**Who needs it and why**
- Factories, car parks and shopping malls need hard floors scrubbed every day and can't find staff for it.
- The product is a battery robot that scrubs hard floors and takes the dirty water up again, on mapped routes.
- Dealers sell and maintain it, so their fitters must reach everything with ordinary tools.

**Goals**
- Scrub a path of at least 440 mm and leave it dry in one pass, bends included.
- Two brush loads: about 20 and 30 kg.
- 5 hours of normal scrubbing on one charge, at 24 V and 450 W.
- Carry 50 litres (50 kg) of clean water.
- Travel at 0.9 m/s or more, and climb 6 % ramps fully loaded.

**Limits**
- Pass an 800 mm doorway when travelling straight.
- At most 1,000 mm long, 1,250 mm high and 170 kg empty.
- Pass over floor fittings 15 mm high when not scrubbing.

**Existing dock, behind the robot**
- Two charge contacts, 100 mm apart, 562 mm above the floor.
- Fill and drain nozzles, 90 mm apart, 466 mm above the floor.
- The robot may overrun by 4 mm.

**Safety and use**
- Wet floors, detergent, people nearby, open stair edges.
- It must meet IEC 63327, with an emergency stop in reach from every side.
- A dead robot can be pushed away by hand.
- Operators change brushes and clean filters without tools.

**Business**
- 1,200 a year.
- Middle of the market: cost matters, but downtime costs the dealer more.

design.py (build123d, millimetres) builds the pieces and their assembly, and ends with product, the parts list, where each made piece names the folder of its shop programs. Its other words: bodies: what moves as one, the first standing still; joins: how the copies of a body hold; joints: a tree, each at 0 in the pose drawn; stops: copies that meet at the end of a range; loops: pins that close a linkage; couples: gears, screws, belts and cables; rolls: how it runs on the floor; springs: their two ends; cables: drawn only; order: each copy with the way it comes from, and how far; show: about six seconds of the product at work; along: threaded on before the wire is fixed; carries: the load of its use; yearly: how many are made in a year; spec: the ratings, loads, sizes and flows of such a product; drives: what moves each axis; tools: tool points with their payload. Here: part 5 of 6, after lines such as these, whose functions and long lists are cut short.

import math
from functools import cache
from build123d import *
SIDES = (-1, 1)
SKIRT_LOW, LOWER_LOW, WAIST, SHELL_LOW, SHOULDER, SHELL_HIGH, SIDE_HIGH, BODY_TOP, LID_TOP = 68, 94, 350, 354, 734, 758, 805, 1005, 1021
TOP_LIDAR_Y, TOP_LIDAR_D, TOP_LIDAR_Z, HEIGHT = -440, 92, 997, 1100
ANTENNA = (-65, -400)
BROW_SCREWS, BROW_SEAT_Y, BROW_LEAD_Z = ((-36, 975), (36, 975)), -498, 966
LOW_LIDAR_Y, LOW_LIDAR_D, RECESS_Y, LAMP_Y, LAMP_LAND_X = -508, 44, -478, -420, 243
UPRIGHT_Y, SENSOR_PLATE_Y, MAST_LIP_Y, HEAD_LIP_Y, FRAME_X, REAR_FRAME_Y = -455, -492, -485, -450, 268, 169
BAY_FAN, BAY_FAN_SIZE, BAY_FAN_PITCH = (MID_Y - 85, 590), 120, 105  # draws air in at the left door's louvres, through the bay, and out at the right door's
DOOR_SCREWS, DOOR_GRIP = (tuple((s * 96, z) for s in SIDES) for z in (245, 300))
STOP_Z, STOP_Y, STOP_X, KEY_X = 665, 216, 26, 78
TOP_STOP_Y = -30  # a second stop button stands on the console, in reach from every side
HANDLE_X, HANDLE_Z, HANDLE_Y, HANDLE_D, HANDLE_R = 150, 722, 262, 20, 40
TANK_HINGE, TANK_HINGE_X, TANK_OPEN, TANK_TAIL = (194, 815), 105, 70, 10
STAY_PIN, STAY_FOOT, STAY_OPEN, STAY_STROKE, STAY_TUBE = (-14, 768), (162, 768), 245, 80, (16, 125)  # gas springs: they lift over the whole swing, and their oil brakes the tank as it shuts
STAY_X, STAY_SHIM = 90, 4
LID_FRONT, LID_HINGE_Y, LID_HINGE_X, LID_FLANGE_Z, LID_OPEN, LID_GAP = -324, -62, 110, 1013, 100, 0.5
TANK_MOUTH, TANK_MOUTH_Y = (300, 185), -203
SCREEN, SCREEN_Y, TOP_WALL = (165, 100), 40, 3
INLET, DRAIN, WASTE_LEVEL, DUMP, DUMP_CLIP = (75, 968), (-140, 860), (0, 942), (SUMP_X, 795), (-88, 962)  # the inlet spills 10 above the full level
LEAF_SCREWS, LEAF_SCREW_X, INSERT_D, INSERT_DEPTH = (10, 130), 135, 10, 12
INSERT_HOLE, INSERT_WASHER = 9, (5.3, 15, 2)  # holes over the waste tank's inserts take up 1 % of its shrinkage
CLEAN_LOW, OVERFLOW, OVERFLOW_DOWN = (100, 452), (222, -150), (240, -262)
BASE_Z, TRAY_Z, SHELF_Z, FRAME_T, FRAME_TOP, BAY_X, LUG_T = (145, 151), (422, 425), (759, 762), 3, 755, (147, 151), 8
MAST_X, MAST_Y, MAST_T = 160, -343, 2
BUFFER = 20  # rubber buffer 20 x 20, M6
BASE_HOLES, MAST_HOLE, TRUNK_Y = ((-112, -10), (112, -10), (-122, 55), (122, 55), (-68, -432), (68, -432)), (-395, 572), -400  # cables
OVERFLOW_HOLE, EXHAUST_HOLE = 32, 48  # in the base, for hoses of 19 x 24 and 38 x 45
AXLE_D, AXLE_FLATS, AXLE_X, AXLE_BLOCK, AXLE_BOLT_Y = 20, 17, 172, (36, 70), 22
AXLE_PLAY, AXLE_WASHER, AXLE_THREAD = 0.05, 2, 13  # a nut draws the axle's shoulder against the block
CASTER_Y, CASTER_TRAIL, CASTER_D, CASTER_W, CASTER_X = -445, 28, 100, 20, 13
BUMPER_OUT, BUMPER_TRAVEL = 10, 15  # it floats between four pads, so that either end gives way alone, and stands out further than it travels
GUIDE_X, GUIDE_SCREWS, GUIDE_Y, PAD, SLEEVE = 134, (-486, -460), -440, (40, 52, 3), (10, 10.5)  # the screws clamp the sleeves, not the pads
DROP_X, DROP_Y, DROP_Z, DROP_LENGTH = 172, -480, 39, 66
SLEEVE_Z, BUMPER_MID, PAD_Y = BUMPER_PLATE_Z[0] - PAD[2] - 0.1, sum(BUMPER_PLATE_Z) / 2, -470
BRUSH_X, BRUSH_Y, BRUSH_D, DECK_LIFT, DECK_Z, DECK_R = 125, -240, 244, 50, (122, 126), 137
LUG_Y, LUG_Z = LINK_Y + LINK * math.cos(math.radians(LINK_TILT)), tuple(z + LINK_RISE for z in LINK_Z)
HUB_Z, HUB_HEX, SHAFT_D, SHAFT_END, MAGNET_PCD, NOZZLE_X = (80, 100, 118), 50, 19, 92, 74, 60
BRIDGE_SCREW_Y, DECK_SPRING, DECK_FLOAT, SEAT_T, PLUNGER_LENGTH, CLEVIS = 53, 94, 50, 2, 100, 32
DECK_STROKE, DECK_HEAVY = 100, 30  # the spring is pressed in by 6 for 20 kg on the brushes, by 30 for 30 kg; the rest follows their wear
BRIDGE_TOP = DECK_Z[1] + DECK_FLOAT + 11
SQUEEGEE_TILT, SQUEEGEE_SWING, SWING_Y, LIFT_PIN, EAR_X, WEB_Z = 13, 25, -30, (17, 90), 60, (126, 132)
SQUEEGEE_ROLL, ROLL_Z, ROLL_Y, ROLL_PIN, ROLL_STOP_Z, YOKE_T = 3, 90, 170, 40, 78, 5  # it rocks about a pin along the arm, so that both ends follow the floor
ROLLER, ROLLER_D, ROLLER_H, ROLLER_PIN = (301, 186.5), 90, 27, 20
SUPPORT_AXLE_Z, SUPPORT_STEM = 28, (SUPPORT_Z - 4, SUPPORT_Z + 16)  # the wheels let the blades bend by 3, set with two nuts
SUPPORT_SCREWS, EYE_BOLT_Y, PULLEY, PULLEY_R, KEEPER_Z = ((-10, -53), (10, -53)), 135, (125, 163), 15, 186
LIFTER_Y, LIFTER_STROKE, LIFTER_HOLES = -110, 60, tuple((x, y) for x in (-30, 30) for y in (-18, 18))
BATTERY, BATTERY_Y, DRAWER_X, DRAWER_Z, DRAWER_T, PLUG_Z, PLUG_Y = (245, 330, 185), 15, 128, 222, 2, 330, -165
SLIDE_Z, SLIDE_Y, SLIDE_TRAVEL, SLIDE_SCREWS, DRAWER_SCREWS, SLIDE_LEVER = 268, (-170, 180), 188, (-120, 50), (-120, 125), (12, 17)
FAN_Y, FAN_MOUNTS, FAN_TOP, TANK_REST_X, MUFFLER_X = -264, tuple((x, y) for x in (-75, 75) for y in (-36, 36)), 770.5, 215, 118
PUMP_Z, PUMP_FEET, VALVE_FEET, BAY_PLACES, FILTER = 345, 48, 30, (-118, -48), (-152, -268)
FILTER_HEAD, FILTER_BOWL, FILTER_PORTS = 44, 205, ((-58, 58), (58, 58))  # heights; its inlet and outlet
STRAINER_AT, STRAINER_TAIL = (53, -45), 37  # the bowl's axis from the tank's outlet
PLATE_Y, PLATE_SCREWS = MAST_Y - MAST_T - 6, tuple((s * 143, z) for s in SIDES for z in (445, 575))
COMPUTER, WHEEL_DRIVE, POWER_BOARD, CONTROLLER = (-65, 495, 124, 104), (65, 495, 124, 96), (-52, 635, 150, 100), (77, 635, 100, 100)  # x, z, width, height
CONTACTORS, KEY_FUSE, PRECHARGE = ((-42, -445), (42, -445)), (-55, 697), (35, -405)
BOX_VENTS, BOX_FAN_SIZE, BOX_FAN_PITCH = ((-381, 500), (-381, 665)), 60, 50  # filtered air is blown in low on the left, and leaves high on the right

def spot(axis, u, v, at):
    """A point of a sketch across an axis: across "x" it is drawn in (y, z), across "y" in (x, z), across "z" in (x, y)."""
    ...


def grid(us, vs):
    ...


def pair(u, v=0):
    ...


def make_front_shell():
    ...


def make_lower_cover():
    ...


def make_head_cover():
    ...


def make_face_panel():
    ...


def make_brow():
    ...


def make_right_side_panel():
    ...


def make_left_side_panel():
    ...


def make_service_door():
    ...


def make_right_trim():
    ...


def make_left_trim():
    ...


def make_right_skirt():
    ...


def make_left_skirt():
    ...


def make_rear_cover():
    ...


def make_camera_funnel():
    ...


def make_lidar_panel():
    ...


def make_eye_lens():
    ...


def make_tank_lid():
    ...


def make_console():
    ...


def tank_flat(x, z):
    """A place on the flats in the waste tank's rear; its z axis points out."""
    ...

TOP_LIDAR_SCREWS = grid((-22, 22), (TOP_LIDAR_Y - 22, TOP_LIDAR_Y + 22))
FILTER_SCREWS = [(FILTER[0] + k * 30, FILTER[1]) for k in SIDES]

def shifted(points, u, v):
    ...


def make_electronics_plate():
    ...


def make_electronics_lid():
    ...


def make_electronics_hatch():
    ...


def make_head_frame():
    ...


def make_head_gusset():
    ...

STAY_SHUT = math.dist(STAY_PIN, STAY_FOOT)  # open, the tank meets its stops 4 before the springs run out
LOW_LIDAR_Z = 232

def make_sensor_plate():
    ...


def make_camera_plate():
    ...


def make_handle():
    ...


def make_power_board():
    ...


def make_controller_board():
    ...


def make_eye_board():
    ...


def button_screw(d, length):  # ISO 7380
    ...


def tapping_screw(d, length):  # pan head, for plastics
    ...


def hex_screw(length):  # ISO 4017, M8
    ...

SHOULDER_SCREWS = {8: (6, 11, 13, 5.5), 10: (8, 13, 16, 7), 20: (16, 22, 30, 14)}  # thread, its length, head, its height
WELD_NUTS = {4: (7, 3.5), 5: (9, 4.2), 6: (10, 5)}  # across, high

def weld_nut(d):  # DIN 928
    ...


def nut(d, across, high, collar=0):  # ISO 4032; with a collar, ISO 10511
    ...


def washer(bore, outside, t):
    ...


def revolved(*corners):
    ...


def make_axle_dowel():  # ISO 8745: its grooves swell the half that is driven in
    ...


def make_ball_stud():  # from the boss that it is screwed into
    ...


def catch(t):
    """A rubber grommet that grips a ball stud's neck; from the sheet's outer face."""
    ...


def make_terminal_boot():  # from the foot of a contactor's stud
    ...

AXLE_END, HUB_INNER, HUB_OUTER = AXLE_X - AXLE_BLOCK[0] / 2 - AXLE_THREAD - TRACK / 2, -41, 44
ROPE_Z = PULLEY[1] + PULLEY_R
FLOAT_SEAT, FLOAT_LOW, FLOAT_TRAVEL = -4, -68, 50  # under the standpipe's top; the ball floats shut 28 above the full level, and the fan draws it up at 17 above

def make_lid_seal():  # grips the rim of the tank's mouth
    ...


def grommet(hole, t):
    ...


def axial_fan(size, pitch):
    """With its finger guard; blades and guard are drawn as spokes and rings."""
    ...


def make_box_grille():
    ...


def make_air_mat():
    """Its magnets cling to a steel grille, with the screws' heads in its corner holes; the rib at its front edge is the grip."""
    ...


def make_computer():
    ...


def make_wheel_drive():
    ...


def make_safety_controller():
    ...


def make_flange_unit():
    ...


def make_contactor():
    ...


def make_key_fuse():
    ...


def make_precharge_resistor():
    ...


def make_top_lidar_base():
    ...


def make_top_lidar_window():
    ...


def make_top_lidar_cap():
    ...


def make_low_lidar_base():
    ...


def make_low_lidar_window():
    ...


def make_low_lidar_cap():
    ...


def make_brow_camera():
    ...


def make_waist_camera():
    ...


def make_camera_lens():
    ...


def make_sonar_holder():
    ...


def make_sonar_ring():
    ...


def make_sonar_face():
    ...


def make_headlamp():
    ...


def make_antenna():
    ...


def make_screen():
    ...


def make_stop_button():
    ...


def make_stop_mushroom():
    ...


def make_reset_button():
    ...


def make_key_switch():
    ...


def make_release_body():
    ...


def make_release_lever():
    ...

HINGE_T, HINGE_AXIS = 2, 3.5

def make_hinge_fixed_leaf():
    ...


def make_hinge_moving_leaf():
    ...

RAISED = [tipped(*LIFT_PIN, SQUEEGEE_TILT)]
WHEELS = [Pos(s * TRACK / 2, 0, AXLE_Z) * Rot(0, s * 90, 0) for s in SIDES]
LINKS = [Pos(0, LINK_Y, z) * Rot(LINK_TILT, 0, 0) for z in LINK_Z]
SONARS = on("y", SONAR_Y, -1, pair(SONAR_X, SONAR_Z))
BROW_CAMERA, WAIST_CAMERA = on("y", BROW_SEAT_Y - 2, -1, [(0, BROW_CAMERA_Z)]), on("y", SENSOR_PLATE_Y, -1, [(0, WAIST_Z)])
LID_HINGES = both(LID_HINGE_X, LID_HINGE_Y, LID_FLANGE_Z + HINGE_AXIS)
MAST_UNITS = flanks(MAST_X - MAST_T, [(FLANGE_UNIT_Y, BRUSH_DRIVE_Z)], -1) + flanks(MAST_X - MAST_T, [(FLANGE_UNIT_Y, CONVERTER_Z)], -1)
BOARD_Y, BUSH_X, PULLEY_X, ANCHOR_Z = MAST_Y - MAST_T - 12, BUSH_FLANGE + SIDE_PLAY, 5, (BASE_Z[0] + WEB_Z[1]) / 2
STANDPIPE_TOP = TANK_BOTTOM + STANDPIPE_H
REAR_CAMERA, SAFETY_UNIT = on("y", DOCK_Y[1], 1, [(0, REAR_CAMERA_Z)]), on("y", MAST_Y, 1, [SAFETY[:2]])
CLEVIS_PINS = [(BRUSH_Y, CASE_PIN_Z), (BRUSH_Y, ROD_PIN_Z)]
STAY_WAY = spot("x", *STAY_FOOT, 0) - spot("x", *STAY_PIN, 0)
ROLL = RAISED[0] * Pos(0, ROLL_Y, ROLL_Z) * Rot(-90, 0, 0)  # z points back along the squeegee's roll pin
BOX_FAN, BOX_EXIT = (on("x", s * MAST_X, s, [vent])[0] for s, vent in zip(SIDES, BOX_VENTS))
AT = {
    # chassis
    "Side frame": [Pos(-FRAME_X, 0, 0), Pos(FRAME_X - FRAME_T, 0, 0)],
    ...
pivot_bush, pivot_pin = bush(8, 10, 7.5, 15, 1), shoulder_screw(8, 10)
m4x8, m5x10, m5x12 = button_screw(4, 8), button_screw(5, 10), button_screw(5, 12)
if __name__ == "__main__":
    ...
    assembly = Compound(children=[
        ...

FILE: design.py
        *[at * pivot_pin for at in AT["Stay pin"]],  # Stay pin
        *[at * washer(6.2, 14, STAY_SHIM) for at in AT["Stay shim"]],  # Stay shim
        *[at * pivot_pin for at in AT["Stay foot pin"]],  # Stay foot pin
        Pos(0, TANK_MOUTH_Y, BODY_TOP) * make_lid_seal(),  # Lid seal-1
        Pos() * make_console(),  # Console-1
        *[at * washer(*INSERT_WASHER) for at in AT["Console washer"]],  # Console washer
        *[at * m5x12 for at in AT["Console screw"]],  # Console screw
        Pos(0, SCREEN_Y, LID_TOP - TOP_WALL) * make_screen(),  # Touch screen-1
        Pos() * make_tank_lid(),  # Tank lid-1
        *[at * make_hinge_fixed_leaf() for at in LID_HINGES],  # Console hinge leaf
        *[at * make_hinge_moving_leaf() for at in AT["Lid hinge leaf"]],  # Lid hinge leaf
        *[at * tapping_screw(3.5, 9.5) for at in AT["Lid hinge screw"]],  # Lid hinge screw

        *[at * grommet(26, 6) for at in AT["Base grommet"]],  # Base grommet
        Pos(*OVERFLOW_DOWN, BASE_Z[1]) * grommet(OVERFLOW_HOLE, 6),  # Overflow grommet-1
        *[at * grommet(46, 3) for at in AT["Tray grommet"]],  # Tray grommet
        *[at * grommet(36, 3) for at in AT["Hose grommet"]],  # Hose grommet
        *[at * grommet(26, 2) for at in AT["Mast grommet"]],  # Mast grommet
        Pos(0, TRUNK_Y, 728.5) * grommet(36, 1.5),  # Trunk grommet-1
        Pos() * make_electronics_plate(),  # Electronics plate-1
        *[at * m5x12 for at in AT["Plate screw"]],  # Plate screw
        Pos(COMPUTER[0], PLATE_Y, COMPUTER[1]) * Rot(90, 0, 0) * make_computer(),  # Computer-1
        Pos(WHEEL_DRIVE[0], PLATE_Y, WHEEL_DRIVE[1]) * Rot(90, 0, 0) * make_wheel_drive(),  # Wheel drive-1
        *[at * m4x8 for at in AT["Unit screw"]],  # Unit screw
        *[at * washer(3, 4.2, 12) for at in AT["Standoff"]],  # Standoff
        Pos(POWER_BOARD[0], BOARD_Y, POWER_BOARD[1]) * Rot(90, 0, 0) * make_power_board(),  # Power board-1
        Pos(CONTROLLER[0], BOARD_Y, CONTROLLER[1]) * Rot(90, 0, 0) * make_controller_board(),  # Controller board-1
        *[at * button_screw(3, 6) for at in AT["Board screw"]],  # Board screw
        *[at * make_flange_unit() for at in MAST_UNITS[:2]],  # Brush drive
        MAST_UNITS[2] * make_flange_unit(),  # Converter-1
        MAST_UNITS[3] * make_flange_unit(),  # Actuator drive-1
        *[at * m4x8 for at in AT["Mast unit screw"]],  # Mast unit screw
        SAFETY_UNIT[0] * make_safety_controller(),  # Safety controller-1
        *[at * button_screw(4, 10) for at in AT["Safety screw"]],  # Safety screw
        *[at * make_contactor() for at in AT["Contactor"]],  # Contactor
        *[at * m5x12 for at in AT["Contactor screw"]],  # Contactor screw
        *[at * make_terminal_boot() for at in AT["Terminal boot"]],  # Terminal boot
        Pos(KEY_FUSE[0], PLATE_Y, KEY_FUSE[1]) * Rot(90, 0, 0) * make_key_fuse(),  # Key fuse-1
        *[at * button_screw(5, 8) for at in AT["Key fuse screw"]],  # Key fuse screw
        Pos(*PRECHARGE, TRAY_Z[1]) * make_precharge_resistor(),  # Precharge resistor-1
        *[at * m5x12 for at in AT["Fuse screw"]],  # Fuse screw
        Pos() * make_electronics_lid(),  # Electronics lid-1
        *[at * m4x8 for at in AT["Box screw"]],  # Box screw
        Pos() * make_electronics_hatch(),  # Electronics hatch-1
        *[at * m4x8 for at in AT["Hatch screw"]],  # Hatch screw
        BOX_FAN * axial_fan(BOX_FAN_SIZE, BOX_FAN_PITCH),  # Box fan-1
        *[at * make_box_grille() for at in AT["Box grille"]],  # Box grille
        *[at * m4x8 for at in AT["Exit grille screw"]],  # Exit grille screw
        *[at * make_air_mat() for at in AT["Air mat"]],  # Air mat
        *[at * revolved((0, 0), (4, 0), (4, 3), (0, 3)) for at in AT["Mat magnet"]],  # Mat magnet
        Pos(FRAME_X - FRAME_T, *BAY_FAN) * Rot(0, 90, 0) * axial_fan(BAY_FAN_SIZE, BAY_FAN_PITCH),  # Bay fan-1
        *[at * button_screw(4, 35) for at in AT["Box fan screw"]],  # Box fan screw
        *[at * button_screw(4, 30) for at in AT["Cooling fan screw"]],  # Cooling fan screw
        Pos() * make_sensor_plate(),  # Sensor plate-1
        *[at * make_axle_dowel() for at in AT["Sensor dowel"]],  # Sensor dowel
        *[at * m5x12 for at in AT["Sensor plate screw"]],  # Sensor plate screw
        WAIST_CAMERA[0] * make_waist_camera(),  # Waist camera-1
        *[at * make_camera_lens() for at in AT["Waist lens"]],  # Waist lens
        *[at * button_screw(3, 10) for at in AT["Waist camera screw"]],  # Waist camera screw
        Pos(0, LOW_LIDAR_Y, 0) * make_low_lidar_base(),  # Low lidar base-1
        Pos(0, LOW_LIDAR_Y, 0) * make_low_lidar_window(),  # Low lidar window-1
        Pos(0, LOW_LIDAR_Y, 0) * make_low_lidar_cap(),  # Low lidar cap-1
        *[at * button_screw(3, 8) for at in AT["Low lidar screw"]],  # Low lidar screw

        Pos() * make_head_frame(),  # Head frame-1
        *[at * make_head_gusset() for at in AT["Head gusset"]],  # Head gusset
        *[at * weld_nut(5) for at in AT["Gusset nut"]],  # Gusset nut
        Pos(*ANTENNA, TOP_LIDAR_Z) * grommet(20, 2),  # Antenna grommet-1
        *[at * m5x10 for at in AT["Head frame screw"]],  # Head frame screw
        Pos() * make_head_cover(),  # Head cover-1
        *[at * tapping_screw(4.8, 16) for at in AT["Head screw"]],  # Head screw
        Pos() * make_face_panel(),  # Face panel-1
        *[at * make_eye_lens() for at in AT["Eye lens"]],  # Eye lens
        *[at * make_eye_board() for at in AT["Eye board"]],  # Eye board
        *[at * tapping_screw(2.9, 9.5) for at in AT["Eye screw"]],  # Eye screw
        Pos() * make_brow(),  # Brow-1
        Pos() * make_camera_plate(),  # Camera plate-1
        Pos(0, BROW_SEAT_Y, BROW_LEAD_Z) * Rot(-90, 0, 0) * grommet(12, 2),  # Camera grommet-1
        *[at * tapping_screw(4.8, 16) for at in AT["Brow screw"]],  # Brow screw
        BROW_CAMERA[0] * make_brow_camera(),  # Brow camera-1
        *[at * make_camera_lens() for at in AT["Brow lens"]],  # Brow lens
        *[at * button_screw(3, 6) for at in AT["Brow camera screw"]],  # Brow camera screw
        Pos(0, TOP_LIDAR_Y, 0) * make_top_lidar_base(),  # Top lidar base-1
        Pos(0, TOP_LIDAR_Y, 0) * make_top_lidar_window(),  # Top lidar window-1
        Pos(0, TOP_LIDAR_Y, 0) * make_top_lidar_cap(),  # Top lidar cap-1
        *[at * m5x10 for at in AT["Top lidar screw"]],  # Top lidar screw
        Pos(*ANTENNA, LID_TOP + 0.45) * make_antenna(),  # Antenna-1

        Pos() * make_lower_cover(),  # Lower cover-1
        *[at * m5x12 for at in AT["Lower cover screw"]],  # Lower cover screw
        *[at * button_screw(5, 8) for at in AT["Tongue screw"]],  # Tongue screw
        Pos() * make_camera_funnel(),  # Camera funnel-1
        Pos() * make_lidar_panel(),  # Lidar panel-1
        *[at * make_sonar_holder() for at in SONARS],  # Sonar holder
        *[at * make_sonar_ring() for at in AT["Sonar ring"]],  # Sonar ring
        *[at * make_sonar_face() for at in AT["Sonar ring"]],  # Sonar face
        *[at * make_headlamp() for at in AT["Headlamp"]],  # Headlamp
        *[at * nut(20, 24, 3) for at in AT["Lamp nut"]],  # Lamp nut
        Pos() * make_front_shell(),  # Front shell-1
        *[at * make_ball_stud() for at in AT["Shell stud"]],  # Shell stud
        *[at * catch(MAST_T) for at in AT["Shell catch"]],  # Shell catch
        *[at * make_service_door() for at in AT["Service door"]],  # Service door
        *[at * make_ball_stud() for at in AT["Door stud"]],  # Door stud
        *[at * catch(FRAME_T) for at in AT["Door catch"]],  # Door catch
        Pos() * make_left_side_panel(),  # Left side panel-1
        Pos() * make_right_side_panel(),  # Right side panel-1
        Pos() * make_left_trim(),  # Left trim-1
        Pos() * make_right_trim(),  # Right trim-1
        Pos() * make_left_skirt(),  # Left skirt-1
        Pos() * make_right_skirt(),  # Right skirt-1
        *[at * m5x12 for at in AT["Panel screw"]],  # Panel screw
        Pos() * make_rear_cover(),  # Rear cover-1
        *[at * m5x12 for at in AT["Rear cover screw"]],  # Rear cover screw
        *[at * make_stop_button() for at in AT["Stop button"]],  # Stop button
        *[at * make_stop_mushroom() for at in AT["Stop button"]],  # Stop mushroom
        Pos(0, TOP_STOP_Y, LID_FLANGE_Z - TOP_WALL) * Rot(180, 0, 0) * nut(22, 27, 3),  # Top stop nut-1
        Pos(-STOP_X, STOP_Y, STOP_Z) * Rot(-90, 0, 0) * make_reset_button(),  # Reset button-1
        Pos(KEY_X, STOP_Y, STOP_Z) * Rot(-90, 0, 0) * make_key_switch(),  # Key switch-1
        Pos(-KEY_X, STOP_Y, STOP_Z) * Rot(-90, 0, 180) * make_release_body(),  # Brake release-1
        Pos(-KEY_X, STOP_Y, STOP_Z) * Rot(-90, 0, 180) * make_release_lever(),  # Release lever-1
        *[at * nut(22, 27, 3) for at in AT["Switch nut"]],  # Switch nut
        Pos(0, 0, HANDLE_Z) * make_handle(),  # Handle-1
        *[at * hex_screw(20) for at in AT["Handle screw"]],  # Handle screw
    ])

# ======== The product ========

PAIRS = ("Hub motor stator", "Hub motor core", "Hub motor brake", "Hub motor encoder", "Hub motor shell", "Hub motor ring", "Hub motor magnets", "Tyre", "Hub cap",
         "Splash guard", "Splash curtain", "Brush gearbox", "Brush motor", "Brush shaft", "Brush hub", "Brush plate", "Brush ring", "Brush bristles", "Lift link", "Roller pin",
         "Support fork", "Slide outer rail", "Slide middle rail", "Slide inner rail", "Console hinge leaf", "Brush drive", "Sonar holder", "Stay tube", "Stay rod", "Stop mushroom")
COUNT = {**dict.fromkeys(PAIRS, 2), **{name: len(places) for name, places in AT.items()}, "Link bush": 8, "Pump": 3, "Solenoid valve": 3, "Sonar face": 4}


def every(*names):
    return [f"{name}-{k + 1}" for name in names for k in range(COUNT.get(name, 1))]


def half(k, *names):
    """The first (0) or second (1) half of the copies of each piece."""
    return [copy for name in names for copy in every(name)[k * COUNT[name] // 2:(k + 1) * COUNT[name] // 2]]


def joined(how, name, *others):
    """Each copy of a piece joined to its share of the copies of the others."""
    mine = every(name)
    return [[mine[k * len(mine) // n], theirs[k * len(theirs) // n], how] for theirs in map(every, others) for n in [max(len(mine), len(theirs))] for k in range(n)]


def made(material, finish, *names, **more):
    return {name: {"folder": name.lower().replace(" ", "_"), "material": material, "finish": finish, **more} for name in names}


def stock(size, *names, **more):
    return {name: {"bought": size, **more} for name in names}


def unit(title, parts, **threads):
    """A bought unit: for each of its parts the material, finish and grams."""
    return {name: {"bought": title, "material": material, "finish": finish, "grams": grams, **({"threads": threads[key]} if key in threads else {})}
            for name, (material, finish, grams) in parts.items() for key in [name.lower().replace(" ", "_")]}


def part(title, material, finish, grams, *names, threads=None):
    return stock(title, *names, material=material, finish=finish, grams=grams, **({"threads": threads} if threads else {}))


def thread(d, start, end, points=((0, 0),), male=False, pitch=None, axis="z"):
    pitch = pitch or {3: 0.5, 4: 0.7, 5: 0.8, 6: 1, 8: 1.25, 16: 2}[d]
    return [{"male": male, "d": d, "pitch": pitch, "from": list(spot(axis, u, v, start)), "to": list(spot(axis, u, v, end))} for u, v in points]


def pivot(d, length, grams, *names, grade="A2"):
    size, reach = SHOULDER_SCREWS[d][:2]
    return part(f"shoulder screw {d} x {length}, M{size}, ISO 7379, {grade}", *(("stainless steel",) * 2 if grade == "A2" else ("alloy steel", "zinc steel")), grams, *names, threads=thread(size, 0, -reach, male=True))


def weld_nuts(d, grams, *names):
    return part(f"square weld nut M{d}, DIN 928", "mild steel S235", FRAME, grams, *names, threads=thread(d, 0, WELD_NUTS[d][1]))


def plain_bush(size, flange, grams, *names):
    return part(f"flanged plain bush {size}, flange {flange}, plastic", "filled PA6 with solid lubricant", "dark grey plastic", grams, *names)


def put(way, travel, *copies, **more):
    return {"put": [copy for name in copies for copy in (every(name) if name[0] != "@" and not name[-1].isdigit() else [name])], "from": list(way), "travel": travel, **more}


def fit(name, travel=40, places=None):
    """Screws, nuts, bushes and fittings come along their own axes: a step for each direction."""
    ways = {}
    for copy, place in zip(every(name), places or AT[name]):
        ways.setdefault(tuple(round(v, 4) + 0 for v in Plane(place).z_dir), []).append(copy)
    return [put(way, travel, *copies) for way, copies in ways.items()]


def steered(copies, *moves):
    return {"put": copies, "path": [list(move) for move in moves]}


def group(name, *steps):
    return {"group": name, "steps": list(steps)}


def hinge(name, on_body, moves, at, axis, limits=None, **more):
    return {"name": name, "type": "hinge", "on": on_body, "moves": moves, "at": list(at), "axis": list(axis), **({"range": list(limits)} if limits else {}), **more}


def slide(name, on_body, moves, at, axis, limits, **more):
    return {**hinge(name, on_body, moves, at, axis, limits, **more), "type": "slide"}


def raised(x, y, z):
    return list((RAISED[0] * Pos(x, y, z)).position)


RIGHT, LEFT, BACK, AHEAD, UP, DOWN = (1, 0, 0), (-1, 0, 0), (0, 1, 0), (0, -1, 0), (0, 0, 1), (0, 0, -1)
OUT, HAND = (LEFT, RIGHT), ("left", "right")
SQUEEGEE_UP, SQUEEGEE_BACK, TANK_OUT = Plane(RAISED[0]).z_dir, Plane(RAISED[0]).y_dir, Plane(tank_flat(*INLET)).z_dir
SQUEEGEE_DOWN, SQUEEGEE_AHEAD = -SQUEEGEE_UP, -SQUEEGEE_BACK
GREY, BLUE, BLACK, ORANGE, FRAME, LIDAR = "#66696b plastic", "#aab6cc paint", "#18191a plastic", "#f08a30 plastic", "#26282a paint", "#4a48d8 plastic"
STEEL, STAINLESS = "mild steel S235", "stainless steel 304"
WHEEL_FIXED = ("Hub motor stator", "Hub motor core", "Hub motor winding", "Hub motor brake", "Hub motor encoder")
WHEEL_TURNING = ("Hub motor shell", "Hub motor ring", "Hub motor magnets", "Hub motor bearing", "Hub motor seal", "Tyre", "Hub cap")
BRUSH = ("Brush plate", "Brush ring", "Brush bristles")
PLUNGER = ["Deck plunger-1", "Spring seat-1", "Clevis-2", "Clevis pin-2", "Clevis nut-2"]

PIECES = {
    **made("ABS", BLUE, "Front shell", "Left side panel", "Right side panel", "Service door"),
    **made("ABS", GREY, "Lower cover", "Head cover", "Brow", "Left skirt", "Right skirt", "Rear cover", "Battery door", "Lidar panel", "Tank lid", "Console"),
    **made("ABS", ORANGE, "Left trim", "Right trim"),
    **made("ABS", BLACK, "Camera funnel"),
    **made("PC", "#101112 plastic", "Face panel"),
    **made("PC", "#fffdf0 plastic", "Eye lens"),
    **made("HDPE", GREY, "Waste tank", "Clean tank", "Standpipe", "Tank grip"),
    **made("HDPE", BLACK, "Inlet pipe"),
    **made("acetal (POM)", GREY, "End roller"),
    **made("acetal (POM)", BLACK, "Brush hub", "Rope pulley", "Bumper pad"),
    **made("phenolic laminate", BLACK, "Dock plate"),
    **made("rubber EPDM", "#1c1c1c rubber", "Bumper rubber"),
    **made("rubber NR", "#b8722c rubber", "Rear blade", "Front blade"),
    **made("rubber NR", "#9a9c9e rubber", "Splash curtain"),
    **made("foam", "black foam", "Fan gasket"),
    **made(STEEL, FRAME, "Base plate", "Side frame", "Bay wall", "Plug bridge", "Tank tray", "Electronics mast", "Rear frame", "Hinge lug", "Link post", "Pulley lug", "Front upright", "Left bumper bracket", "Right bumper bracket",
           "Fan shelf", "Head frame", "Sensor plate", "Drawer", "Bumper plate", "Lift link", "Swing bracket", "Swing boss", "Squeegee arm", "Axle cap",
           "Axle rib", "Tip guard", "Stop lug", "Actuator pad", "Rear beam", "Stay lug", "Head gusset", "Vent plate", "Sensor lug", "Squeegee yoke"),
    **made("structural steel S355", FRAME, "Left tank leaf", "Right tank leaf"),
    **made(STAINLESS, "stainless steel", "Deck plate", "Deck lug", "Splash guard", "Spring bridge", "Rear strap", "Front strap", "Support bracket"),
    **made("stainless steel 303", "stainless steel", "Swing post", "Water port", "Suction spigot"),
    **made("aluminium 5052-H32", "aluminium", "Electronics plate", "Electronics lid", "Electronics hatch", "Camera plate"),
    **made("aluminium 6061-T6", "aluminium", "Axle block"),
    **made("aluminium 6061-T6", FRAME, "Handle"),
    **made("aluminium A356", "#4a4c4e paint", "Squeegee body"),
    **made("brass C360", "nickel", "Dock contact"),
    **made(STAINLESS, "stainless steel", "Bumper spring", "Deck spring"),
    **made("FR4", "green", "Power board", "Controller board", "Eye board"),

    # screws without a lock nut are set with threadlocker; so are all shoulder screws
    **stock("ISO7380 M5x12", "Shelf screw", "Socket screw", "Filter screw", "Contactor screw", "Fuse screw", "Sensor plate screw", "Plate screw", "Grip screw"),
    **stock("ISO7380 M5x12", "Lower cover screw", "Panel screw", "Rear cover screw", finish="blackened steel"),
    **stock("ISO7380 M5x10", "Door screw", finish="blackened steel"),
    **stock("ISO7380 M5x8", "Tongue screw", finish="blackened steel"),
    **stock("ISO7380 M5x8", "Key fuse screw"),
    **stock("ISO7380 M5x10", "Lifter screw", "Top lidar screw", "Head frame screw"),
    **stock("ISO7380 M5x12", "Strap screw", finish="stainless steel"),
    **stock("ISO7380 M5x12", "Clean tank screw", "Leaf screw", "Console screw", finish="stainless steel"),
    **stock("ISO7380 M4x8", "Slide screw", "Drawer screw", "Pump screw", "Valve screw", "Unit screw", "Mast unit screw", "Box screw", "Hatch screw", "Exit grille screw"),
    **stock("ISO7380 M4x35", "Box fan screw"),
    **stock("ISO7380 M4x30", "Cooling fan screw"),
    **stock("ISO7380 M4x12", "Curtain screw", finish="stainless steel"),
    **stock("ISO7380 M3x6", "Board screw", "Brow camera screw"),
    **stock("ISO7380 M3x8", "Low lidar screw"),
    **stock("ISO7380 M3x10", "Waist camera screw"),
    **stock("ISO7380 M3x16", "Rear camera screw"),
    **stock("ISO7380 M4x10", "Safety screw"),
    **stock("ISO10642 M3x12", "Magnet screw", finish="stainless steel"),
    **stock("ISO7380 M6x16", "Bridge screw", finish="stainless steel"),
    **stock("ISO7380 M6x20", "Bumper guide", finish="stainless steel"),
    **stock("ISO7380 M6x12", "Post screw", "Support screw", finish="stainless steel"),
    **stock("ISO4762 M6x10", "Fan screw"),
    **stock("ISO4762 M6x20", "Gearbox screw", finish="stainless steel"),
    **stock("ISO4762 M6x16", "Hub screw", finish="stainless steel"),
    **stock("ISO4762 M6x18", "Dock screw", finish="stainless steel"),
    **stock("ISO4762 M8x16", "Swing screw", "Clevis screw", "Spring pilot"),
    **stock("ISO4762 M8x20", "Caster screw"),
    **stock("ISO4017 M8x20", "Handle screw"),  # a spanner reaches them from above, under the raised waste tank
    **part("grooved pin ISO 8745, 4 x 12", "steel", "zinc steel", 1.2, "Axle dowel", "Sensor dowel"),
    **stock("ISO4762 M8x80", "Axle bolt"),
    **stock("TAPPING 4.8x16", "Head screw", "Brow screw"),
    **stock("TAPPING 3.5x9.5", "Lid hinge screw"),
    **stock("TAPPING 2.9x9.5", "Eye screw"),
    **stock("ISO10511 M4", "Curtain nut", finish="stainless steel"),
    **stock("ISO7040 M6", "Clevis nut"),
    **stock("ISO7040 M6", "Gearbox nut", "Bridge nut", "Eye bolt nut", finish="stainless steel"),
    **stock("ISO7040 M8", "Axle nut", "Caster nut", "Support nut", "Terminal nut"),
    **stock("ISO4035 M8", "Setting nut", "Contact nut"),
    **stock("ISO4035 M12x1", "Sensor nut", "Sensor tab nut", "Tank switch nut", "Nozzle nut"),
    **stock("ISO4035 M16x1.5", "Port nut"),
    **stock("ISO4035 M16", "Roll nut"),
    **stock("ISO4035 M20x1.5", "Hub nut"),
    **stock("STANDOFF M3x12", "Standoff"),
    **stock("FOOT 20x6", "Battery pad"),
    **part("self-adhesive rubber bumper 20 x 12", "rubber", "black rubber", 4, "Battery stop"),
    **part("bow handle 12 mm, 192 between centres, M5", "aluminium", "black paint", 80, "Door grip", threads=thread(5, 0, 10, pair(DOOR_GRIP[1][0]))),
    **weld_nuts(4, 1, "Mast side nut"),
    **weld_nuts(5, 2, "Side frame nut", "Tray nut", "Mast nut", "Rear frame nut", "Upright nut", "Socket nut", "Shelf nut", "Drawer nut", "Gusset nut"),
    **weld_nuts(6, 3, "Dock nut", "Buffer nut"),
    **part("countersunk neodymium magnet 12 x 4, pull 25 N", "neodymium", "nickel", 3, "Brush magnet"),
    **part("ring terminal M8, 6 mm2", "copper", "tin", 3, "Ring terminal"),
    **pivot(8, 10, 11, "Stay pin", "Stay foot pin", grade="12.9"),
    **pivot(20, ROLL_PIN, 200, "Roll pin"),
    **pivot(8, 10, 11, "Link pin", "Deck pin", "Lift pin", "Tank pin", "Tank stop", "Pulley pin"),
    **pivot(8, ROLLER_PIN, 15, "Roller pin"),
    **pivot(8, 16, 13, "Clevis pin", grade="12.9"),
    **pivot(10, PLUNGER_LENGTH, 76, "Deck plunger"),
    **plain_bush("8 x 10 x 7.5", 15, 0.5, "Link bush", "Lift bush", "Tank bush"),
    **plain_bush("10 x 12 x 10", 18, 0.7, "Plunger bush"),
    **plain_bush("20 x 23 x 16.5", 30, 3, "Swing bush", "Roll bush"),
    **part("spacer sleeve 6.2 x 10 x 10.5", "stainless steel", "stainless steel", 4, "Bumper sleeve"),
    **part("penny washer M6, 30 x 1.5", "stainless steel", "stainless steel", 8, "Hub washer"),
    **part("penny washer M8, 30 x 1.5", "stainless steel", "stainless steel", 8, "Swing washer"),
    **part("large washer ISO7093 M4, 12 x 1", "stainless steel", "stainless steel", 0.8, "Curtain washer"),
    **part("large washer ISO7093 M6, 18 x 1.6", "stainless steel", "stainless steel", 3, "Dock washer", "Bumper washer"),
    **part("heavy washer DIN7349 M5, 15 x 2", "stainless steel", "stainless steel", 2.4, "Leaf washer", "Console washer"),
    **part("spacer washer 6.2 x 14 x 4", "steel", "zinc steel", 4, "Stay shim"),
    **part("shim washer DIN 988, 20 x 30 x 1.2", "stainless steel", "stainless steel", 4, "Roll shim"),
    **part("double-D washer 32 x 2 for a 20 mm axle with flats 17, hardened", "steel", "zinc steel", 8, "Torque washer"),
    **part("hexagon spacer 8 x 15 with stud M5 x 8", "stainless steel", "stainless steel", 7, "Dock stop", threads=thread(5, 0, -8, male=True)),
    **part("ball stud 8 mm with a thread-forming shank 4.8 x 10", "steel", "zinc steel", 5, "Shell stud", "Door stud", threads=thread(4.8, 0, -10, male=True, pitch=-1.6)),
    **part("rubber catch for an 8 mm ball stud, 10 mm hole, 2 mm sheet, 40 N", "rubber EPDM", "black rubber", 1, "Shell catch"),
    **part("rubber catch for an 8 mm ball stud, 10 mm hole, 3 mm sheet, 25 N", "rubber EPDM", "black rubber", 1, "Door catch"),
    **part("insulating boot for an M6 stud", "rubber", "#b8201c rubber", 3, "Terminal boot"),
    **part("spring retainer 32 with collar 24, bore 8.4", "stainless steel", "stainless steel", 19, "Spring seat"),
    **part("spring retainer 32 with collar 24, bore 12.2", "stainless steel", "stainless steel", 18, "Lower spring seat"),
    **part("thin panel nut M20x1.5, hexagon 24", "brass", "nickel", 5, "Lamp nut", threads=thread(20, 0, 3, pitch=1.5)),
    **part("thin panel nut M22x1.5, hexagon 27", "brass", "nickel", 6, "Switch nut", "Top stop nut", threads=thread(22, 0, 3, pitch=1.5)),
    **part("rubber buffer mount 20 x 20 M6, stud 8 mm and tapped hole", "rubber on steel", "black rubber", 18, "Swing stop", "Dock buffer", "Fan buffer", "Tank rest", threads=thread(6, 0, -8, male=True) + thread(6, BUFFER, BUFFER - 8)),
    **part("blind heat-set insert M5, 10 x 12, knurled", "stainless steel", "stainless steel", 6, "Clean tank insert", "Waste tank insert", threads=thread(5, 0, 1.5 - INSERT_DEPTH)),
    **part("star knob DIN 6336, 40 mm, M8 x 20", "PA6 on steel", BLACK, 25, "Star knob", threads=thread(8, 0, -20, male=True)),
    **part("eye bolt M6 x 13", "stainless steel", "stainless steel", 12, "Eye bolt", threads=thread(6, 0, -13, male=True)),
    **part("clevis DIN 71752 G 8 x 16", "steel", "zinc steel", 36, "Clevis", threads=thread(8, 0, 16)),
    **part("spring anchor post M5", "stainless steel", "stainless steel", 4, "Spring anchor", threads=thread(5, 0, -6, male=True)),
    **part("tension spring 10 x 1, free length 52, 0.8 N/mm", "stainless steel", "stainless steel", 8, "Centring spring"),

    **unit("servo hub motor 24 V 200 W, 200 x 60 PU tyre, encoder and brake with cable release, IP65", {
        "Hub motor stator": ("steel", "steel", 1100), "Hub motor core": ("electrical steel M400-50A", "steel", 1200), "Hub motor winding": ("copper", "copper", 250), "Hub motor brake": ("steel", "blackened steel", 700), "Hub motor encoder": ("FR4", "green", 30),
        "Hub motor shell": ("aluminium", "#2c2c2e paint", 1070), "Hub motor ring": ("steel", "steel", 370), "Hub motor magnets": ("neodymium", "nickel", 420), "Hub motor bearing": ("steel", "steel", 69), "Hub motor seal": ("rubber NBR", "black rubber", 6),
        "Tyre": ("polyurethane rubber", "#232325 rubber", 780), "Hub cap": ("aluminium", "aluminium", 160)}, hub_motor_stator=thread(AXLE_D, AXLE_END + AXLE_THREAD + 3, AXLE_END, male=True, pitch=1.5)),
    **unit("twin-wheel swivel castor, plate 100 x 85, 100 x 20 PU, 150 kg", {"Caster plate": ("steel", "blackened steel", 420), "Caster fork": ("steel", "blackened steel", 620), "Caster wheel": ("polyurethane rubber", "#232325 rubber", 160)}),
    **unit("fixed stem castor M8 x 20, 50 x 18 PU", {"Support fork": ("stainless steel", "stainless steel", 55), "Support wheel": ("polyurethane rubber", "#3a3a3c rubber", 30)}, support_fork=thread(8, *SUPPORT_STEM, male=True)),
    **unit("brushless planetary gear motor 24 V 150 W, 16 to 1, IP65", {"Brush gearbox": ("steel", "zinc steel", 2100), "Brush motor": ("aluminium and steel", "black paint", 2200), "Brush shaft": ("steel", "steel", 260)}, brush_shaft=thread(6, SHAFT_END, SHAFT_END + 18)),
    **unit("disc scrubbing brush 9.6 inch, hexagon drive 50", {"Brush plate": ("PP", BLACK, 430), "Brush ring": ("steel", "zinc steel", 60), "Brush bristles": ("PP bristles", "#1a1a1a felt", 260)}),
    **unit("electric linear actuator 24 V, 750 N, 10 mm/s, stroke 100, potentiometer, IP65", {"Deck actuator": ("aluminium and zinc", "aluminium", 800), "Deck actuator rod": ("stainless steel", "chrome", 210)}),
    **unit("electric linear actuator 24 V, 300 N, 10 mm/s, stroke 60, IP65", {"Squeegee actuator": ("aluminium and zinc", "aluminium", 520), "Squeegee actuator rod": ("stainless steel", "chrome", 110)}),
    **unit("ball-bearing drawer slide 53 x 350, travel 376, locking in and out, 60 kg", {"Slide outer rail": ("zinc steel", "zinc steel", 415), "Slide middle rail": ("zinc steel", "zinc steel", 360), "Slide inner rail": ("zinc steel", "zinc steel", 250)},
           slide_outer_rail=thread(4, 0, 4.5, grid(SLIDE_SCREWS, (0,)), axis="x"), slide_inner_rail=thread(4, BAY_X[0] - DRAWER_X, 9.9, grid(DRAWER_SCREWS, (0,)), axis="x")),
    **unit("gas spring with eyes 8/18, stroke 80, length 245, 80 N, oil-damped in compression to 30 mm/s at 1000 N", {"Stay tube": ("mild steel S235", "black paint", 95), "Stay rod": ("steel C35", "chrome", 60)}),
    **unit("float level switch 24 V with compression seal for a 16 mm hole", {"Level switch": ("PP", "#e8e8e8 plastic", 10), "Level seal": ("rubber EPDM", "black rubber", 2)}),
    **unit("stop hinge 46 x 42, opens 100 degrees", {"Console hinge leaf": ("stainless steel", "stainless steel", 20), "Lid hinge leaf": ("stainless steel", "stainless steel", 16)}),
    **unit("spin-weld tank filler 70 mm with vented cap", {"Filler neck": ("HDPE", BLACK, 25), "Filler cap": ("PP", "#2a62b8 plastic", 25)}),
    **unit("float shut-off valve with cage, thick-walled ball and 60-mesh screen, for 40 mm pipe", {"Float cage": ("PP", BLACK, 110), "Float ball": ("PP", "#e8e8e8 plastic", 16), "Float screen": ("PP", "#e8e8e8 plastic", 10)}),
    **unit("3D lidar, 16 lines, 12 V 9 W, Ethernet", {"Top lidar base": ("aluminium", "aluminium", 330), "Top lidar window": ("PC", LIDAR, 400), "Top lidar cap": ("aluminium", "aluminium", 110)},
           top_lidar_base=thread(5, TOP_LIDAR_Z, TOP_LIDAR_Z + 10, shifted(TOP_LIDAR_SCREWS, 0, -TOP_LIDAR_Y))),
    **unit("2D lidar, 12 V 3 W, Ethernet", {"Low lidar base": ("aluminium", BLACK, 50), "Low lidar window": ("PC", LIDAR, 60), "Low lidar cap": ("aluminium", "aluminium", 30)}, low_lidar_base=thread(3, LOW_LIDAR_Z, LOW_LIDAR_Z - 8, pair(15))),
    **unit("colour and depth camera, USB 3, 5 V 2 W", {"Brow camera": ("aluminium", BLACK, 70), "Brow lens": ("glass", "#3c4650 plastic", 0.1)}, brow_camera=thread(3, 0, 7, pair(25))),
    **unit("depth camera, USB 3, 5 V 2 W", {"Waist camera": ("aluminium", "#3a4038 paint", 45), "Waist lens": ("glass", "#c8ccd0 plastic", 0.1)}, waist_camera=thread(3, 0, 7, pair(14))),
    **unit("wide-angle depth camera, USB 3, 5 V 2 W, IP65", {"Rear camera": ("aluminium", BLACK, 45), "Rear lens": ("glass", "#c8ccd0 plastic", 0.1)}, rear_camera=thread(3, 0, 7, pair(14))),
    **unit("quarter-turn brake release 22 mm for two Bowden cables, with detent and 24 V switch", {"Brake release": ("zinc", "chrome", 90), "Release lever": ("PA6", "#e8c400 plastic", 15)}, brake_release=thread(22, 0, -14, male=True, pitch=1.5)),
    **unit("dump hose cuff 30 mm with sealing cap", {"Dump cuff": ("rubber", "black rubber", 25), "Dump cap": ("PP", BLACK, 10)}),
    **unit("ultrasonic sensor pair, 5 V, UART, snap-in, IP67", {"Sonar holder": ("ABS", "#3a3c3e plastic", 14), "Sonar ring": ("aluminium", "aluminium", 2), "Sonar face": ("aluminium", BLACK, 3)}),
    **unit("emergency stop button 22 mm, latching, 2 NC, 24 V 6 A", {"Stop button": ("PA6", "#e8c400 plastic", 40), "Stop mushroom": ("PA6", "#c8201c plastic", 15)}, stop_button=thread(22, 0, -14, male=True, pitch=1.5)),
    **part("key switch 22 mm, 24 V 10 A", "zinc", "chrome", 60, "Key switch", threads=thread(22, 0, -14, male=True, pitch=1.5)),
    **part("reset push button 22 mm, 1 NO, 24 V 6 A", "PA6", "#2a62b8 plastic", 35, "Reset button", threads=thread(22, 0, -14, male=True, pitch=1.5)),
    **part("LED lamp 20 mm, white, 24 V 1 W, IP67", "PC", "white plastic", 12, "Headlamp", threads=thread(20, 0, -18, male=True, pitch=1.5)),
    **part("4G and Wi-Fi antenna, adhesive", "ABS", BLACK, 10, "Antenna"),
    **part("touch screen 7 inch, 12 V 5 W", "glass", "#0c0e12 plastic", 300, "Touch screen"),
    **part("inductive proximity switch M12, 24 V, range 4 mm", "brass", "nickel", 30, "Bumper switch", threads=thread(12, 1, 44, male=True, pitch=1)),
    **part("optical distance sensor M12, 24 V", "brass", "nickel", 30, "Tank switch", threads=thread(12, 1, 44, male=True, pitch=1)),
    **part("time-of-flight distance sensor M12, 24 V, range 1 m, 10 ms", "brass", "nickel", 38, "Drop sensor", threads=thread(12, 1, DROP_LENGTH - 6, male=True, pitch=1)),
    **part("LiFePO4 battery 24 V 104 Ah with BMS, thermistor, 80 A fuse and a switched charge port fused at 40 A", "steel case", "#30343a paint", 23000, "Battery"),
    **part("blind-mate battery socket 100 A with charge and CAN contacts, self-aligning by 3 mm", "PA6", BLACK, 90, "Battery socket"),
    **part("fanless computer 12 V 25 W", "aluminium", "#30343a paint", 900, "Computer"),
    **part("dual servo drive 24 V, 2 x 30 A peak, CAN, brake outputs, inputs for safe stop, safe direction and safely limited speed", "aluminium", "#30343a paint", 520, "Wheel drive"),
    **part("brushless motor drive 24 V, 20 A peak, CAN", "aluminium", "aluminium", 190, "Brush drive"),
    **part("dual H-bridge drive 24 V, 2 x 6 A, CAN", "aluminium", "aluminium", 170, "Actuator drive"),
    **part("DC-DC converter 24 V to 12 V 10 A", "aluminium", "aluminium", 210, "Converter"),
    **part("blade fuse holder with 7.5 A fuse", "PA6", BLACK, 15, "Key fuse"),
    **part("DC contactor 24 V 100 A with mirror contact", "PA6", BLACK, 280, "Contactor"),
    **part("precharge resistor 22 ohm 25 W, aluminium housed", "aluminium", "aluminium", 20, "Precharge resistor"),
    **part("two-channel safety controller 24 V 3 W, 20 inputs, 2 monitored contactor outputs, 6 safe outputs, CAN, IP65", "aluminium", "#e8c400 paint", 560, "Safety controller"),
    **part("brushless bypass vacuum fan 24 V 300 W, 16 kPa, with its driver: speed set, and speed and current read, over CAN", "aluminium and steel", "zinc steel", 2100, "Vacuum fan"),
    **part("foam-lined exhaust muffler 38 mm, snap-on, with tail pipe", "PP", BLACK, 180, "Muffler"),
    **part("axial fan 60 x 25, 24 V 2 W, 35 m3/h, with guard", "PBT", BLACK, 70, "Box fan"),
    **part("steel fan grille 60 x 60 x 3", "steel", "zinc steel", 59, "Box grille"),
    **part("filter frame 64 x 64 with mat and grip", "ABS", BLACK, 13, "Air mat"),
    **part("neodymium magnet 8 x 3, pull 10 N", "neodymium", "nickel", 1, "Mat magnet"),
    **part("axial fan 120 x 25, 24 V 4 W, 150 m3/h, with guard, IP55", "PBT", BLACK, 170, "Bay fan"),
    **part("diaphragm pump 24 V 30 W", "PP and steel", BLACK, 560, "Pump"),
    **part("solenoid valve 24 V 5 W, 12 mm tails", "PA6 and steel", BLACK, 150, "Solenoid valve"),
    **part("water filter head M90 x 2, 12 mm tails", "PP", BLACK, 260, "Recycling filter", threads=thread(5, 0, -12, shifted(FILTER_SCREWS, -FILTER[0], -FILTER[1])) + thread(90, -FILTER_HEAD, -22, pitch=2)),
    **part("screw-off filter bowl M90 x 2 with O-ring and five-stage cartridge", "PP", "#2a62b8 plastic", 640, "Filter bowl", threads=thread(90, 0, 12, male=True, pitch=2)),
    **part("spring-loaded anti-siphon valve, opens at 0.35 bar, push-fit 12 to hose 12", "PP", "#e8e8e8 plastic", 15, "Siphon valve"),
    **part("flat pick-up strainer 90 x 20, 50 mesh, hose 14", "PP", "#e8e8e8 plastic", 45, "Pickup strainer"),
    **part("spin-weld peg 12 for a 16 mm hole", "HDPE", BLACK, 5, "Pickup peg"),
    **part("spin-weld tank outlet 25 with ball valve and strainer head M30 x 2", "HDPE", BLACK, 80, "Strainer", threads=thread(30, 14, 2, [STRAINER_AT], pitch=2, axis="x")),
    **part("screw-off strainer bowl M30 x 2 with O-ring and 70-mesh screen", "PA12", "clear", 25, "Strainer bowl", threads=thread(30, 0, -8, male=True, pitch=2)),
    **part("spin-weld tank elbow 16, hose 12", "HDPE", BLACK, 6, "Water elbow"),
    **part("spin-weld tank elbow 25, hose 19", "HDPE", BLACK, 22, "Drain elbow"),
    **part("spin-weld tank elbow 25, hose 19, low", "HDPE", BLACK, 12, "Overflow elbow"),
    **part("spin-weld tank elbow 32, hose 30", "HDPE", BLACK, 30, "Dump elbow"),
    **part("spin-weld hose clip 36", "HDPE", BLACK, 10, "Dump clip"),
    **part("spin-weld tank elbow 44, hose 38", "HDPE", BLACK, 55, "Inlet elbow"),
    **part("hooded push-on debris basket for 40 mm pipe, 3 mm slots", "PP", "#e8e8e8 plastic", 100, "Debris basket"),
    **part("push-on edge seal with foam bulb, ring 300 x 185", "EPDM foam rubber", "black rubber", 60, "Lid seal"),
    **part("rubber grommet for a 46 mm hole", "rubber", "black rubber", 5, "Tray grommet"),
    **part("rubber grommet for a 36 mm hole, 1.5 mm sheet", "rubber", "black rubber", 3, "Trunk grommet"),
    **part("rubber grommet for a 36 mm hole, 3 mm sheet", "rubber", "black rubber", 4, "Hose grommet"),
    **part("rubber grommet for a 26 mm hole, 2 mm sheet", "rubber", "black rubber", 2, "Mast grommet"),
    **part("rubber grommet for a 26 mm hole, 6 mm sheet", "rubber", "black rubber", 3, "Base grommet"),
    **part("rubber grommet for a 32 mm hole, 6 mm sheet", "rubber", "black rubber", 4, "Overflow grommet"),
    **part("rubber grommet for a 20 mm hole, 2 mm sheet", "rubber", "black rubber", 1.5, "Antenna grommet"),
    **part("rubber grommet for a 12 mm hole, 2 mm sheet", "rubber", "black rubber", 1, "Camera grommet"),
    **part("hose cuff elbow 38 mm", "rubber", "black rubber", 60, "Suction cuff"),
    **part("water nozzle M12x1, hose 12", "PP", BLACK, 4, "Nozzle", threads=thread(12, 0, -12, male=True, pitch=1)),
}

BODIES = {
    "chassis": ["Base plate-1"],
    **{f"{HAND[k]} wheel": half(k, *WHEEL_TURNING) for k in (0, 1)},
    "caster fork": every("Caster fork"),
    **{f"{HAND[k]} caster wheel": half(k, "Caster wheel") for k in (0, 1)},
    "bumper": every("Bumper plate", "Bumper rubber"),
    "release lever": every("Release lever"),
    "lower link": half(0, "Lift link", "Link bush"),
    "upper link": half(1, "Lift link", "Link bush"),
    "deck": every("Deck plate", "Splash guard", "Splash curtain", "Curtain screw", "Curtain washer", "Curtain nut", "Deck lug", "Deck pin", "Brush gearbox", "Brush motor", "Gearbox screw", "Gearbox nut",
                  "Nozzle", "Nozzle nut", "Spring bridge", "Bridge screw", "Bridge nut", "Plunger bush", "Lower spring seat", "Deck spring"),
    **{f"{HAND[k]} brush": half(k, "Brush shaft", "Brush hub", "Hub washer", "Hub screw", "Brush magnet", "Magnet screw", *BRUSH) for k in (0, 1)},
    "plunger": PLUNGER,
    "deck actuator": every("Deck actuator"),
    "deck actuator rod": every("Deck actuator rod"),
    "swing bracket": [*every("Swing bracket", "Swing bush", "Lift pin"), "Swing boss-1", "Spring anchor-2"],
    "squeegee arm": every("Squeegee arm", "Lift bush", "Eye bolt", "Eye bolt nut", "Roll pin", "Roll shim", "Roll nut"),
    "squeegee": ["Swing boss-2"] + every("Squeegee yoke", "Roll bush", "Squeegee body", "Rear blade", "Front blade", "Rear strap", "Front strap", "Strap screw", "Star knob", "Suction spigot", "Suction cuff", "Roller pin",
                      "Support bracket", "Support screw", "Support fork", "Support nut", "Setting nut"),
    **{f"{HAND[k]} roller": half(k, "End roller") for k in (0, 1)},
    **{f"{HAND[k]} support wheel": half(k, "Support wheel") for k in (0, 1)},
    "squeegee actuator rod": every("Squeegee actuator rod"),
    "rope pulley": every("Rope pulley"),
    **{f"{HAND[k]} middle rail": half(k, "Slide middle rail") for k in (0, 1)},
    "float": every("Float ball"),
    "drawer": every("Drawer", "Drawer nut", "Battery pad", "Slide inner rail", "Drawer screw", "Battery", "Battery door", "Door screw", "Door grip", "Grip screw"),
    "waste tank": [*every("Waste tank", "Waste tank insert", "Standpipe", "Float cage", "Float screen", "Pickup peg", "Pickup strainer", "Inlet elbow", "Inlet pipe", "Debris basket", "Drain elbow", "Dump elbow", "Dump clip", "Dump cuff", "Dump cap", "Tank grip", "Left tank leaf", "Right tank leaf", "Leaf screw", "Tank bush",
                          "Leaf washer", "Stay lug", "Stay pin", "Lid seal", "Console", "Console washer", "Console screw", "Touch screen", "Top stop nut", "Console hinge leaf"), "Stop button-2", "Stop mushroom-2", *half(0, "Stay shim"), "Level switch-3", "Level seal-3", *half(1, "Lid hinge screw")],
    **{f"{HAND[k]} stay {member}": half(k, f"Stay {member}") for member in ("rod", "tube") for k in (0, 1)},
    "lid": [*every("Tank lid", "Lid hinge leaf"), *half(0, "Lid hinge screw")],
}

JOINS = [
    *joined("weld", "Base plate", "Side frame", "Bay wall", "Axle rib", "Tip guard", "Stop lug", "Link post", "Pulley lug", "Front upright", "Left bumper bracket", "Right bumper bracket"),
    *joined("weld", "Tank tray", "Side frame", "Bay wall", "Electronics mast", "Rear frame", "Actuator pad", "Tray nut"),
    *joined("weld", "Bay wall", "Plug bridge", "Axle rib"), *joined("weld", "Rear frame", "Side frame", "Rear beam", "Rear frame nut", "Dock nut"), *joined("weld", "Rear beam", "Hinge lug"),
    *joined("weld", "Side frame", "Side frame nut", "Sensor lug"), ["Side frame-2", "Vent plate-1", "weld"], *joined("weld", "Electronics mast", "Mast nut", "Mast side nut"), *joined("weld", "Front upright", "Upright nut"), *joined("weld", "Plug bridge", "Socket nut"),
    *joined("weld", "Fan shelf", "Shelf nut", "Buffer nut"), ["Left tank leaf-1", "Stay lug-1", "weld"], ["Right tank leaf-1", "Stay lug-2", "weld"], *joined("weld", "Head gusset", "Head frame", "Gusset nut"), *joined("weld", "Drawer", "Drawer nut"),
    *joined("weld", "Deck plate", "Splash guard", "Deck lug"), ["Swing bracket-1", "Swing boss-1", "weld"], ["Squeegee yoke-1", "Swing boss-2", "weld"],
    *joined("weld", "Waste tank", "Standpipe", "Inlet elbow", "Drain elbow", "Dump elbow", "Dump clip", "Tank grip", "Pickup peg"),  # spin welds
    *joined("weld", "Clean tank", "Filler neck", "Water elbow", "Overflow elbow", "Strainer"), *joined("weld", "Inlet elbow", "Inlet pipe"),
    *joined("weld", "Face panel", "Eye lens"),  # ultrasonic
    *joined("press", "Lift link", "Link bush"), *joined("press", "Squeegee arm", "Lift bush"), *joined("press", "Axle block", "Axle dowel"), *joined("press", "Sensor plate", "Sensor dowel"),
    *[[boss, copy, "press"] for boss, name in zip(every("Swing boss"), ("Swing bush", "Roll bush")) for copy in every(name)],
    *joined("press", "Spring bridge", "Plunger bush"), ["Left tank leaf-1", "Tank bush-1", "press"], ["Right tank leaf-1", "Tank bush-2", "press"],  # every bush's flange is trapped
    *joined("press", "Suction spigot", "Squeegee body", "Suction cuff"), *joined("press", "Electronics plate", "Standoff"),
    ["Clean tank-1", "Level seal-1", "press"], ["Clean tank-1", "Level seal-2", "press"], ["Waste tank-1", "Level seal-3", "press"], *joined("press", "Waste tank", "Lid seal"), *joined("press", "Float cage", "Standpipe", "Float screen"),
    *joined("press", "Clean tank", "Clean tank insert"), *joined("press", "Waste tank", "Waste tank insert"),
    *joined("press", "Inlet pipe", "Debris basket"), *joined("press", "Pickup peg", "Pickup strainer"), *joined("press", "Recycling filter", "Siphon valve"), *joined("press", "Contactor", "Terminal boot"), *joined("clamp", "Dump clip", "Dump cuff"),
    *joined("snap", "Muffler", "Vacuum fan"), *joined("snap", "Sonar holder", "Lower cover"), *joined("snap", "Shell stud", "Shell catch"), *joined("snap", "Door stud", "Door catch"),
    *joined("glue", "Bumper plate", "Bumper rubber"), *joined("glue", "Vacuum fan", "Fan gasket"), *joined("glue", "Drawer", "Battery pad"), *joined("glue", "Tank tray", "Battery stop"),
    *joined("glue", "Console", "Touch screen"), *joined("glue", "Head cover", "Face panel"), *joined("glue", "Lower cover", "Camera funnel", "Lidar panel"), *joined("glue", "Brow", "Antenna"),
    *joined("glue", "Left side panel", "Left trim"), *joined("glue", "Right side panel", "Right trim"),
    *joined("magnet", "Box grille", "Mat magnet"), *joined("glue", "Air mat", "Mat magnet"),
    *joined("magnet", "Brush ring", "Brush magnet"), *joined("rests", "Battery", "Drawer"),
]

JOINTS = [
    *[hinge(f"{HAND[k]} wheel", "chassis", f"{HAND[k]} wheel", WHEELS[k].position, RIGHT) for k in (0, 1)],
    hinge("caster swivel", "chassis", "caster fork", (0, CASTER_Y, BASE_Z[0]), UP),
    *[hinge(f"{HAND[k]} caster wheel", "caster fork", f"{HAND[k]} caster wheel", AT["Caster wheel"][k].position, RIGHT) for k in (0, 1)],
    slide("bumper", "chassis", "bumper", (GUIDE_X, PAD_Y, BUMPER_MID), BACK, (0, BUMPER_TRAVEL)),
    hinge("brake release", "chassis", "release lever", (-KEY_X, STOP_Y, STOP_Z), BACK, (0, 90), holds_by=["Brake release-1", "Release lever-1"]),
    hinge("deck actuator pin", "chassis", "deck actuator", (0, *CLEVIS_PINS[0]), RIGHT),
    slide("deck lift", "deck actuator", "deck actuator rod", (0, *CLEVIS_PINS[1]), DOWN, (0, DECK_STROKE), after={"deck spring": 0}),
    hinge("lower link", "chassis", "lower link", LINKS[0].position, RIGHT),
    hinge("upper link", "chassis", "upper link", LINKS[1].position, RIGHT),
    hinge("deck pin", "lower link", "deck", (0, LUG_Y, LUG_Z[0]), RIGHT),
    slide("deck spring", "deck", "plunger", (0, BRUSH_Y, BRIDGE_TOP), DOWN, (0, DECK_FLOAT), after={"deck lift": DECK_LIFT}),  # it works with the brushes on the floor
    *[hinge(f"{HAND[k]} brush", "deck", f"{HAND[k]} brush", (SIDES[k] * BRUSH_X, BRUSH_Y, DECK_Z[1]), UP) for k in (0, 1)],
    hinge("squeegee swing", "chassis", "swing bracket", (0, SWING_Y, WEB_Z[0]), UP, (-SQUEEGEE_SWING, SQUEEGEE_SWING)),
    hinge("squeegee pin", "swing bracket", "squeegee arm", (0, *LIFT_PIN), LEFT, (0, SQUEEGEE_TILT)),
    hinge("squeegee roll", "squeegee arm", "squeegee", ROLL.position, SQUEEGEE_BACK, (-SQUEEGEE_ROLL, SQUEEGEE_ROLL), holds_by="load"),
    slide("squeegee lift", "chassis", "squeegee actuator rod", (0, LIFTER_Y + 120, ROPE_Z), BACK, (0, LIFTER_STROKE)),
    hinge("rope pulley", "chassis", "rope pulley", (0, *PULLEY), RIGHT),
    *[hinge(f"{HAND[k]} roller", "squeegee", f"{HAND[k]} roller", AT["End roller"][k].position, SQUEEGEE_UP) for k in (0, 1)],
    *[hinge(f"{HAND[k]} support wheel", "squeegee", f"{HAND[k]} support wheel", AT["Support wheel"][k].position, RIGHT) for k in (0, 1)],
    *[slide(f"{HAND[k]} middle rail", "chassis", f"{HAND[k]} middle rail", (SIDES[k] * (BAY_X[0] - 10), 0, SLIDE_Z), BACK, (0, SLIDE_TRAVEL), **after) for k, after in enumerate(({"after": {"right middle rail": SLIDE_TRAVEL}}, {}))],
    slide("battery drawer", "right middle rail", "drawer", (BAY_X[0] - 10, 0, SLIDE_Z), BACK, (0, SLIDE_TRAVEL), holds_by=["Slide inner rail-2", "Slide middle rail-2"]),
    hinge("waste tank", "chassis", "waste tank", (0, *TANK_HINGE), LEFT, (0, TANK_OPEN), holds_by=["Stay tube-1", "Stay rod-1"]),
    *[hinge(f"{HAND[k]} stay foot", "chassis", f"{HAND[k]} stay rod", (s * STAY_X, *STAY_FOOT), RIGHT) for k, s in enumerate(SIDES)],
    *[slide(f"{HAND[k]} stay", f"{HAND[k]} stay rod", f"{HAND[k]} stay tube", (s * STAY_X, *STAY_PIN), -STAY_WAY.normalized(), (STAY_OPEN - STAY_STROKE - STAY_SHUT, STAY_OPEN - STAY_SHUT)) for k, s in enumerate(SIDES)],
    slide("float", "waste tank", "float", (0, FAN_Y + 60, STANDPIPE_TOP + FLOAT_LOW), UP, (0, FLOAT_TRAVEL), holds_by="load"),
    hinge("tank lid", "waste tank", "lid", (0, LID_HINGE_Y, LID_FLANGE_Z + HINGE_AXIS), LEFT, (0, LID_OPEN), holds_by="hand"),
]

ORDER = [
    # the welded chassis
    put(UP, 10, "Base plate"), put(UP, 150, "Link post", "Pulley lug", "Front upright"), put(DOWN, 100, "Left bumper bracket", "Right bumper bracket", "Tip guard", "Stop lug"), put(UP, 100, "Axle rib"), put(UP, 300, "Bay wall"),
    put(AHEAD, 30, "Plug bridge"), put(UP, 100, "Tank tray"), put(UP, 30, "Actuator pad"), put(LEFT, 50, "Side frame-1"), put(RIGHT, 50, "Side frame-2"), put(UP, 350, "Electronics mast"),
    put(BACK, 130, "Rear frame"), put(BACK, 50, "Rear beam"), put(UP, 60, "Hinge lug"), put(BACK, 30, "Sensor lug"), put(LEFT, 20, "Vent plate"),
    *[step for name in ("Side frame nut", "Tray nut", "Mast nut", "Mast side nut", "Rear frame nut", "Dock nut", "Upright nut", "Socket nut") for step in fit(name, 15)],
    # bumper
    *fit("Base grommet", 20), put(UP, 20, "Overflow grommet"), *fit("Tray grommet", 20), *fit("Hose grommet", 20), *fit("Mast grommet", 20), *fit("Shell catch", 20), *fit("Door catch", 20),
    put(DOWN, 80, *every("Drop sensor")[2:]), *fit("Bumper switch", 70), steered(every("Sensor nut")[4:6], (0, 0, 20), (0, -150, 0)),
    *[put(way, 60, *every("Sensor nut")[k:k + 2]) for k, way in ((0, BACK), (2, AHEAD), (6, DOWN), (8, UP), (10, DOWN))], put(DOWN, 20, "Battery stop"), put(DOWN, 30, *half(0, "Bumper pad")),
    group("bumper", put(UP, 10, "Bumper plate"), put(AHEAD, 60, "Bumper rubber"), put(BACK, 15, "Bumper spring")), put(DOWN, 100, "@bumper"), *fit("Spring pilot"),
    put(DOWN, 30, "Bumper sleeve"), put(DOWN, 30, *half(1, "Bumper pad")), *fit("Bumper washer"), *fit("Bumper guide"),
    # squeegee pivot and lift
    put(DOWN, 50, "Swing post"), *fit("Post screw"), *fit("Swing stop", 12), put(DOWN, 30, "Spring anchor-1"),
    group("swing bracket", put(UP, 10, "Swing bracket"), put(DOWN, 50, "Swing boss-1"), *fit("Swing bush"), put(UP, 20, "Spring anchor-2")), put(DOWN, 80, "@swing bracket"),
    put(DOWN, 30, "Swing washer"), put(DOWN, 40, "Swing screw"), put(DOWN, 30, "Centring spring"),
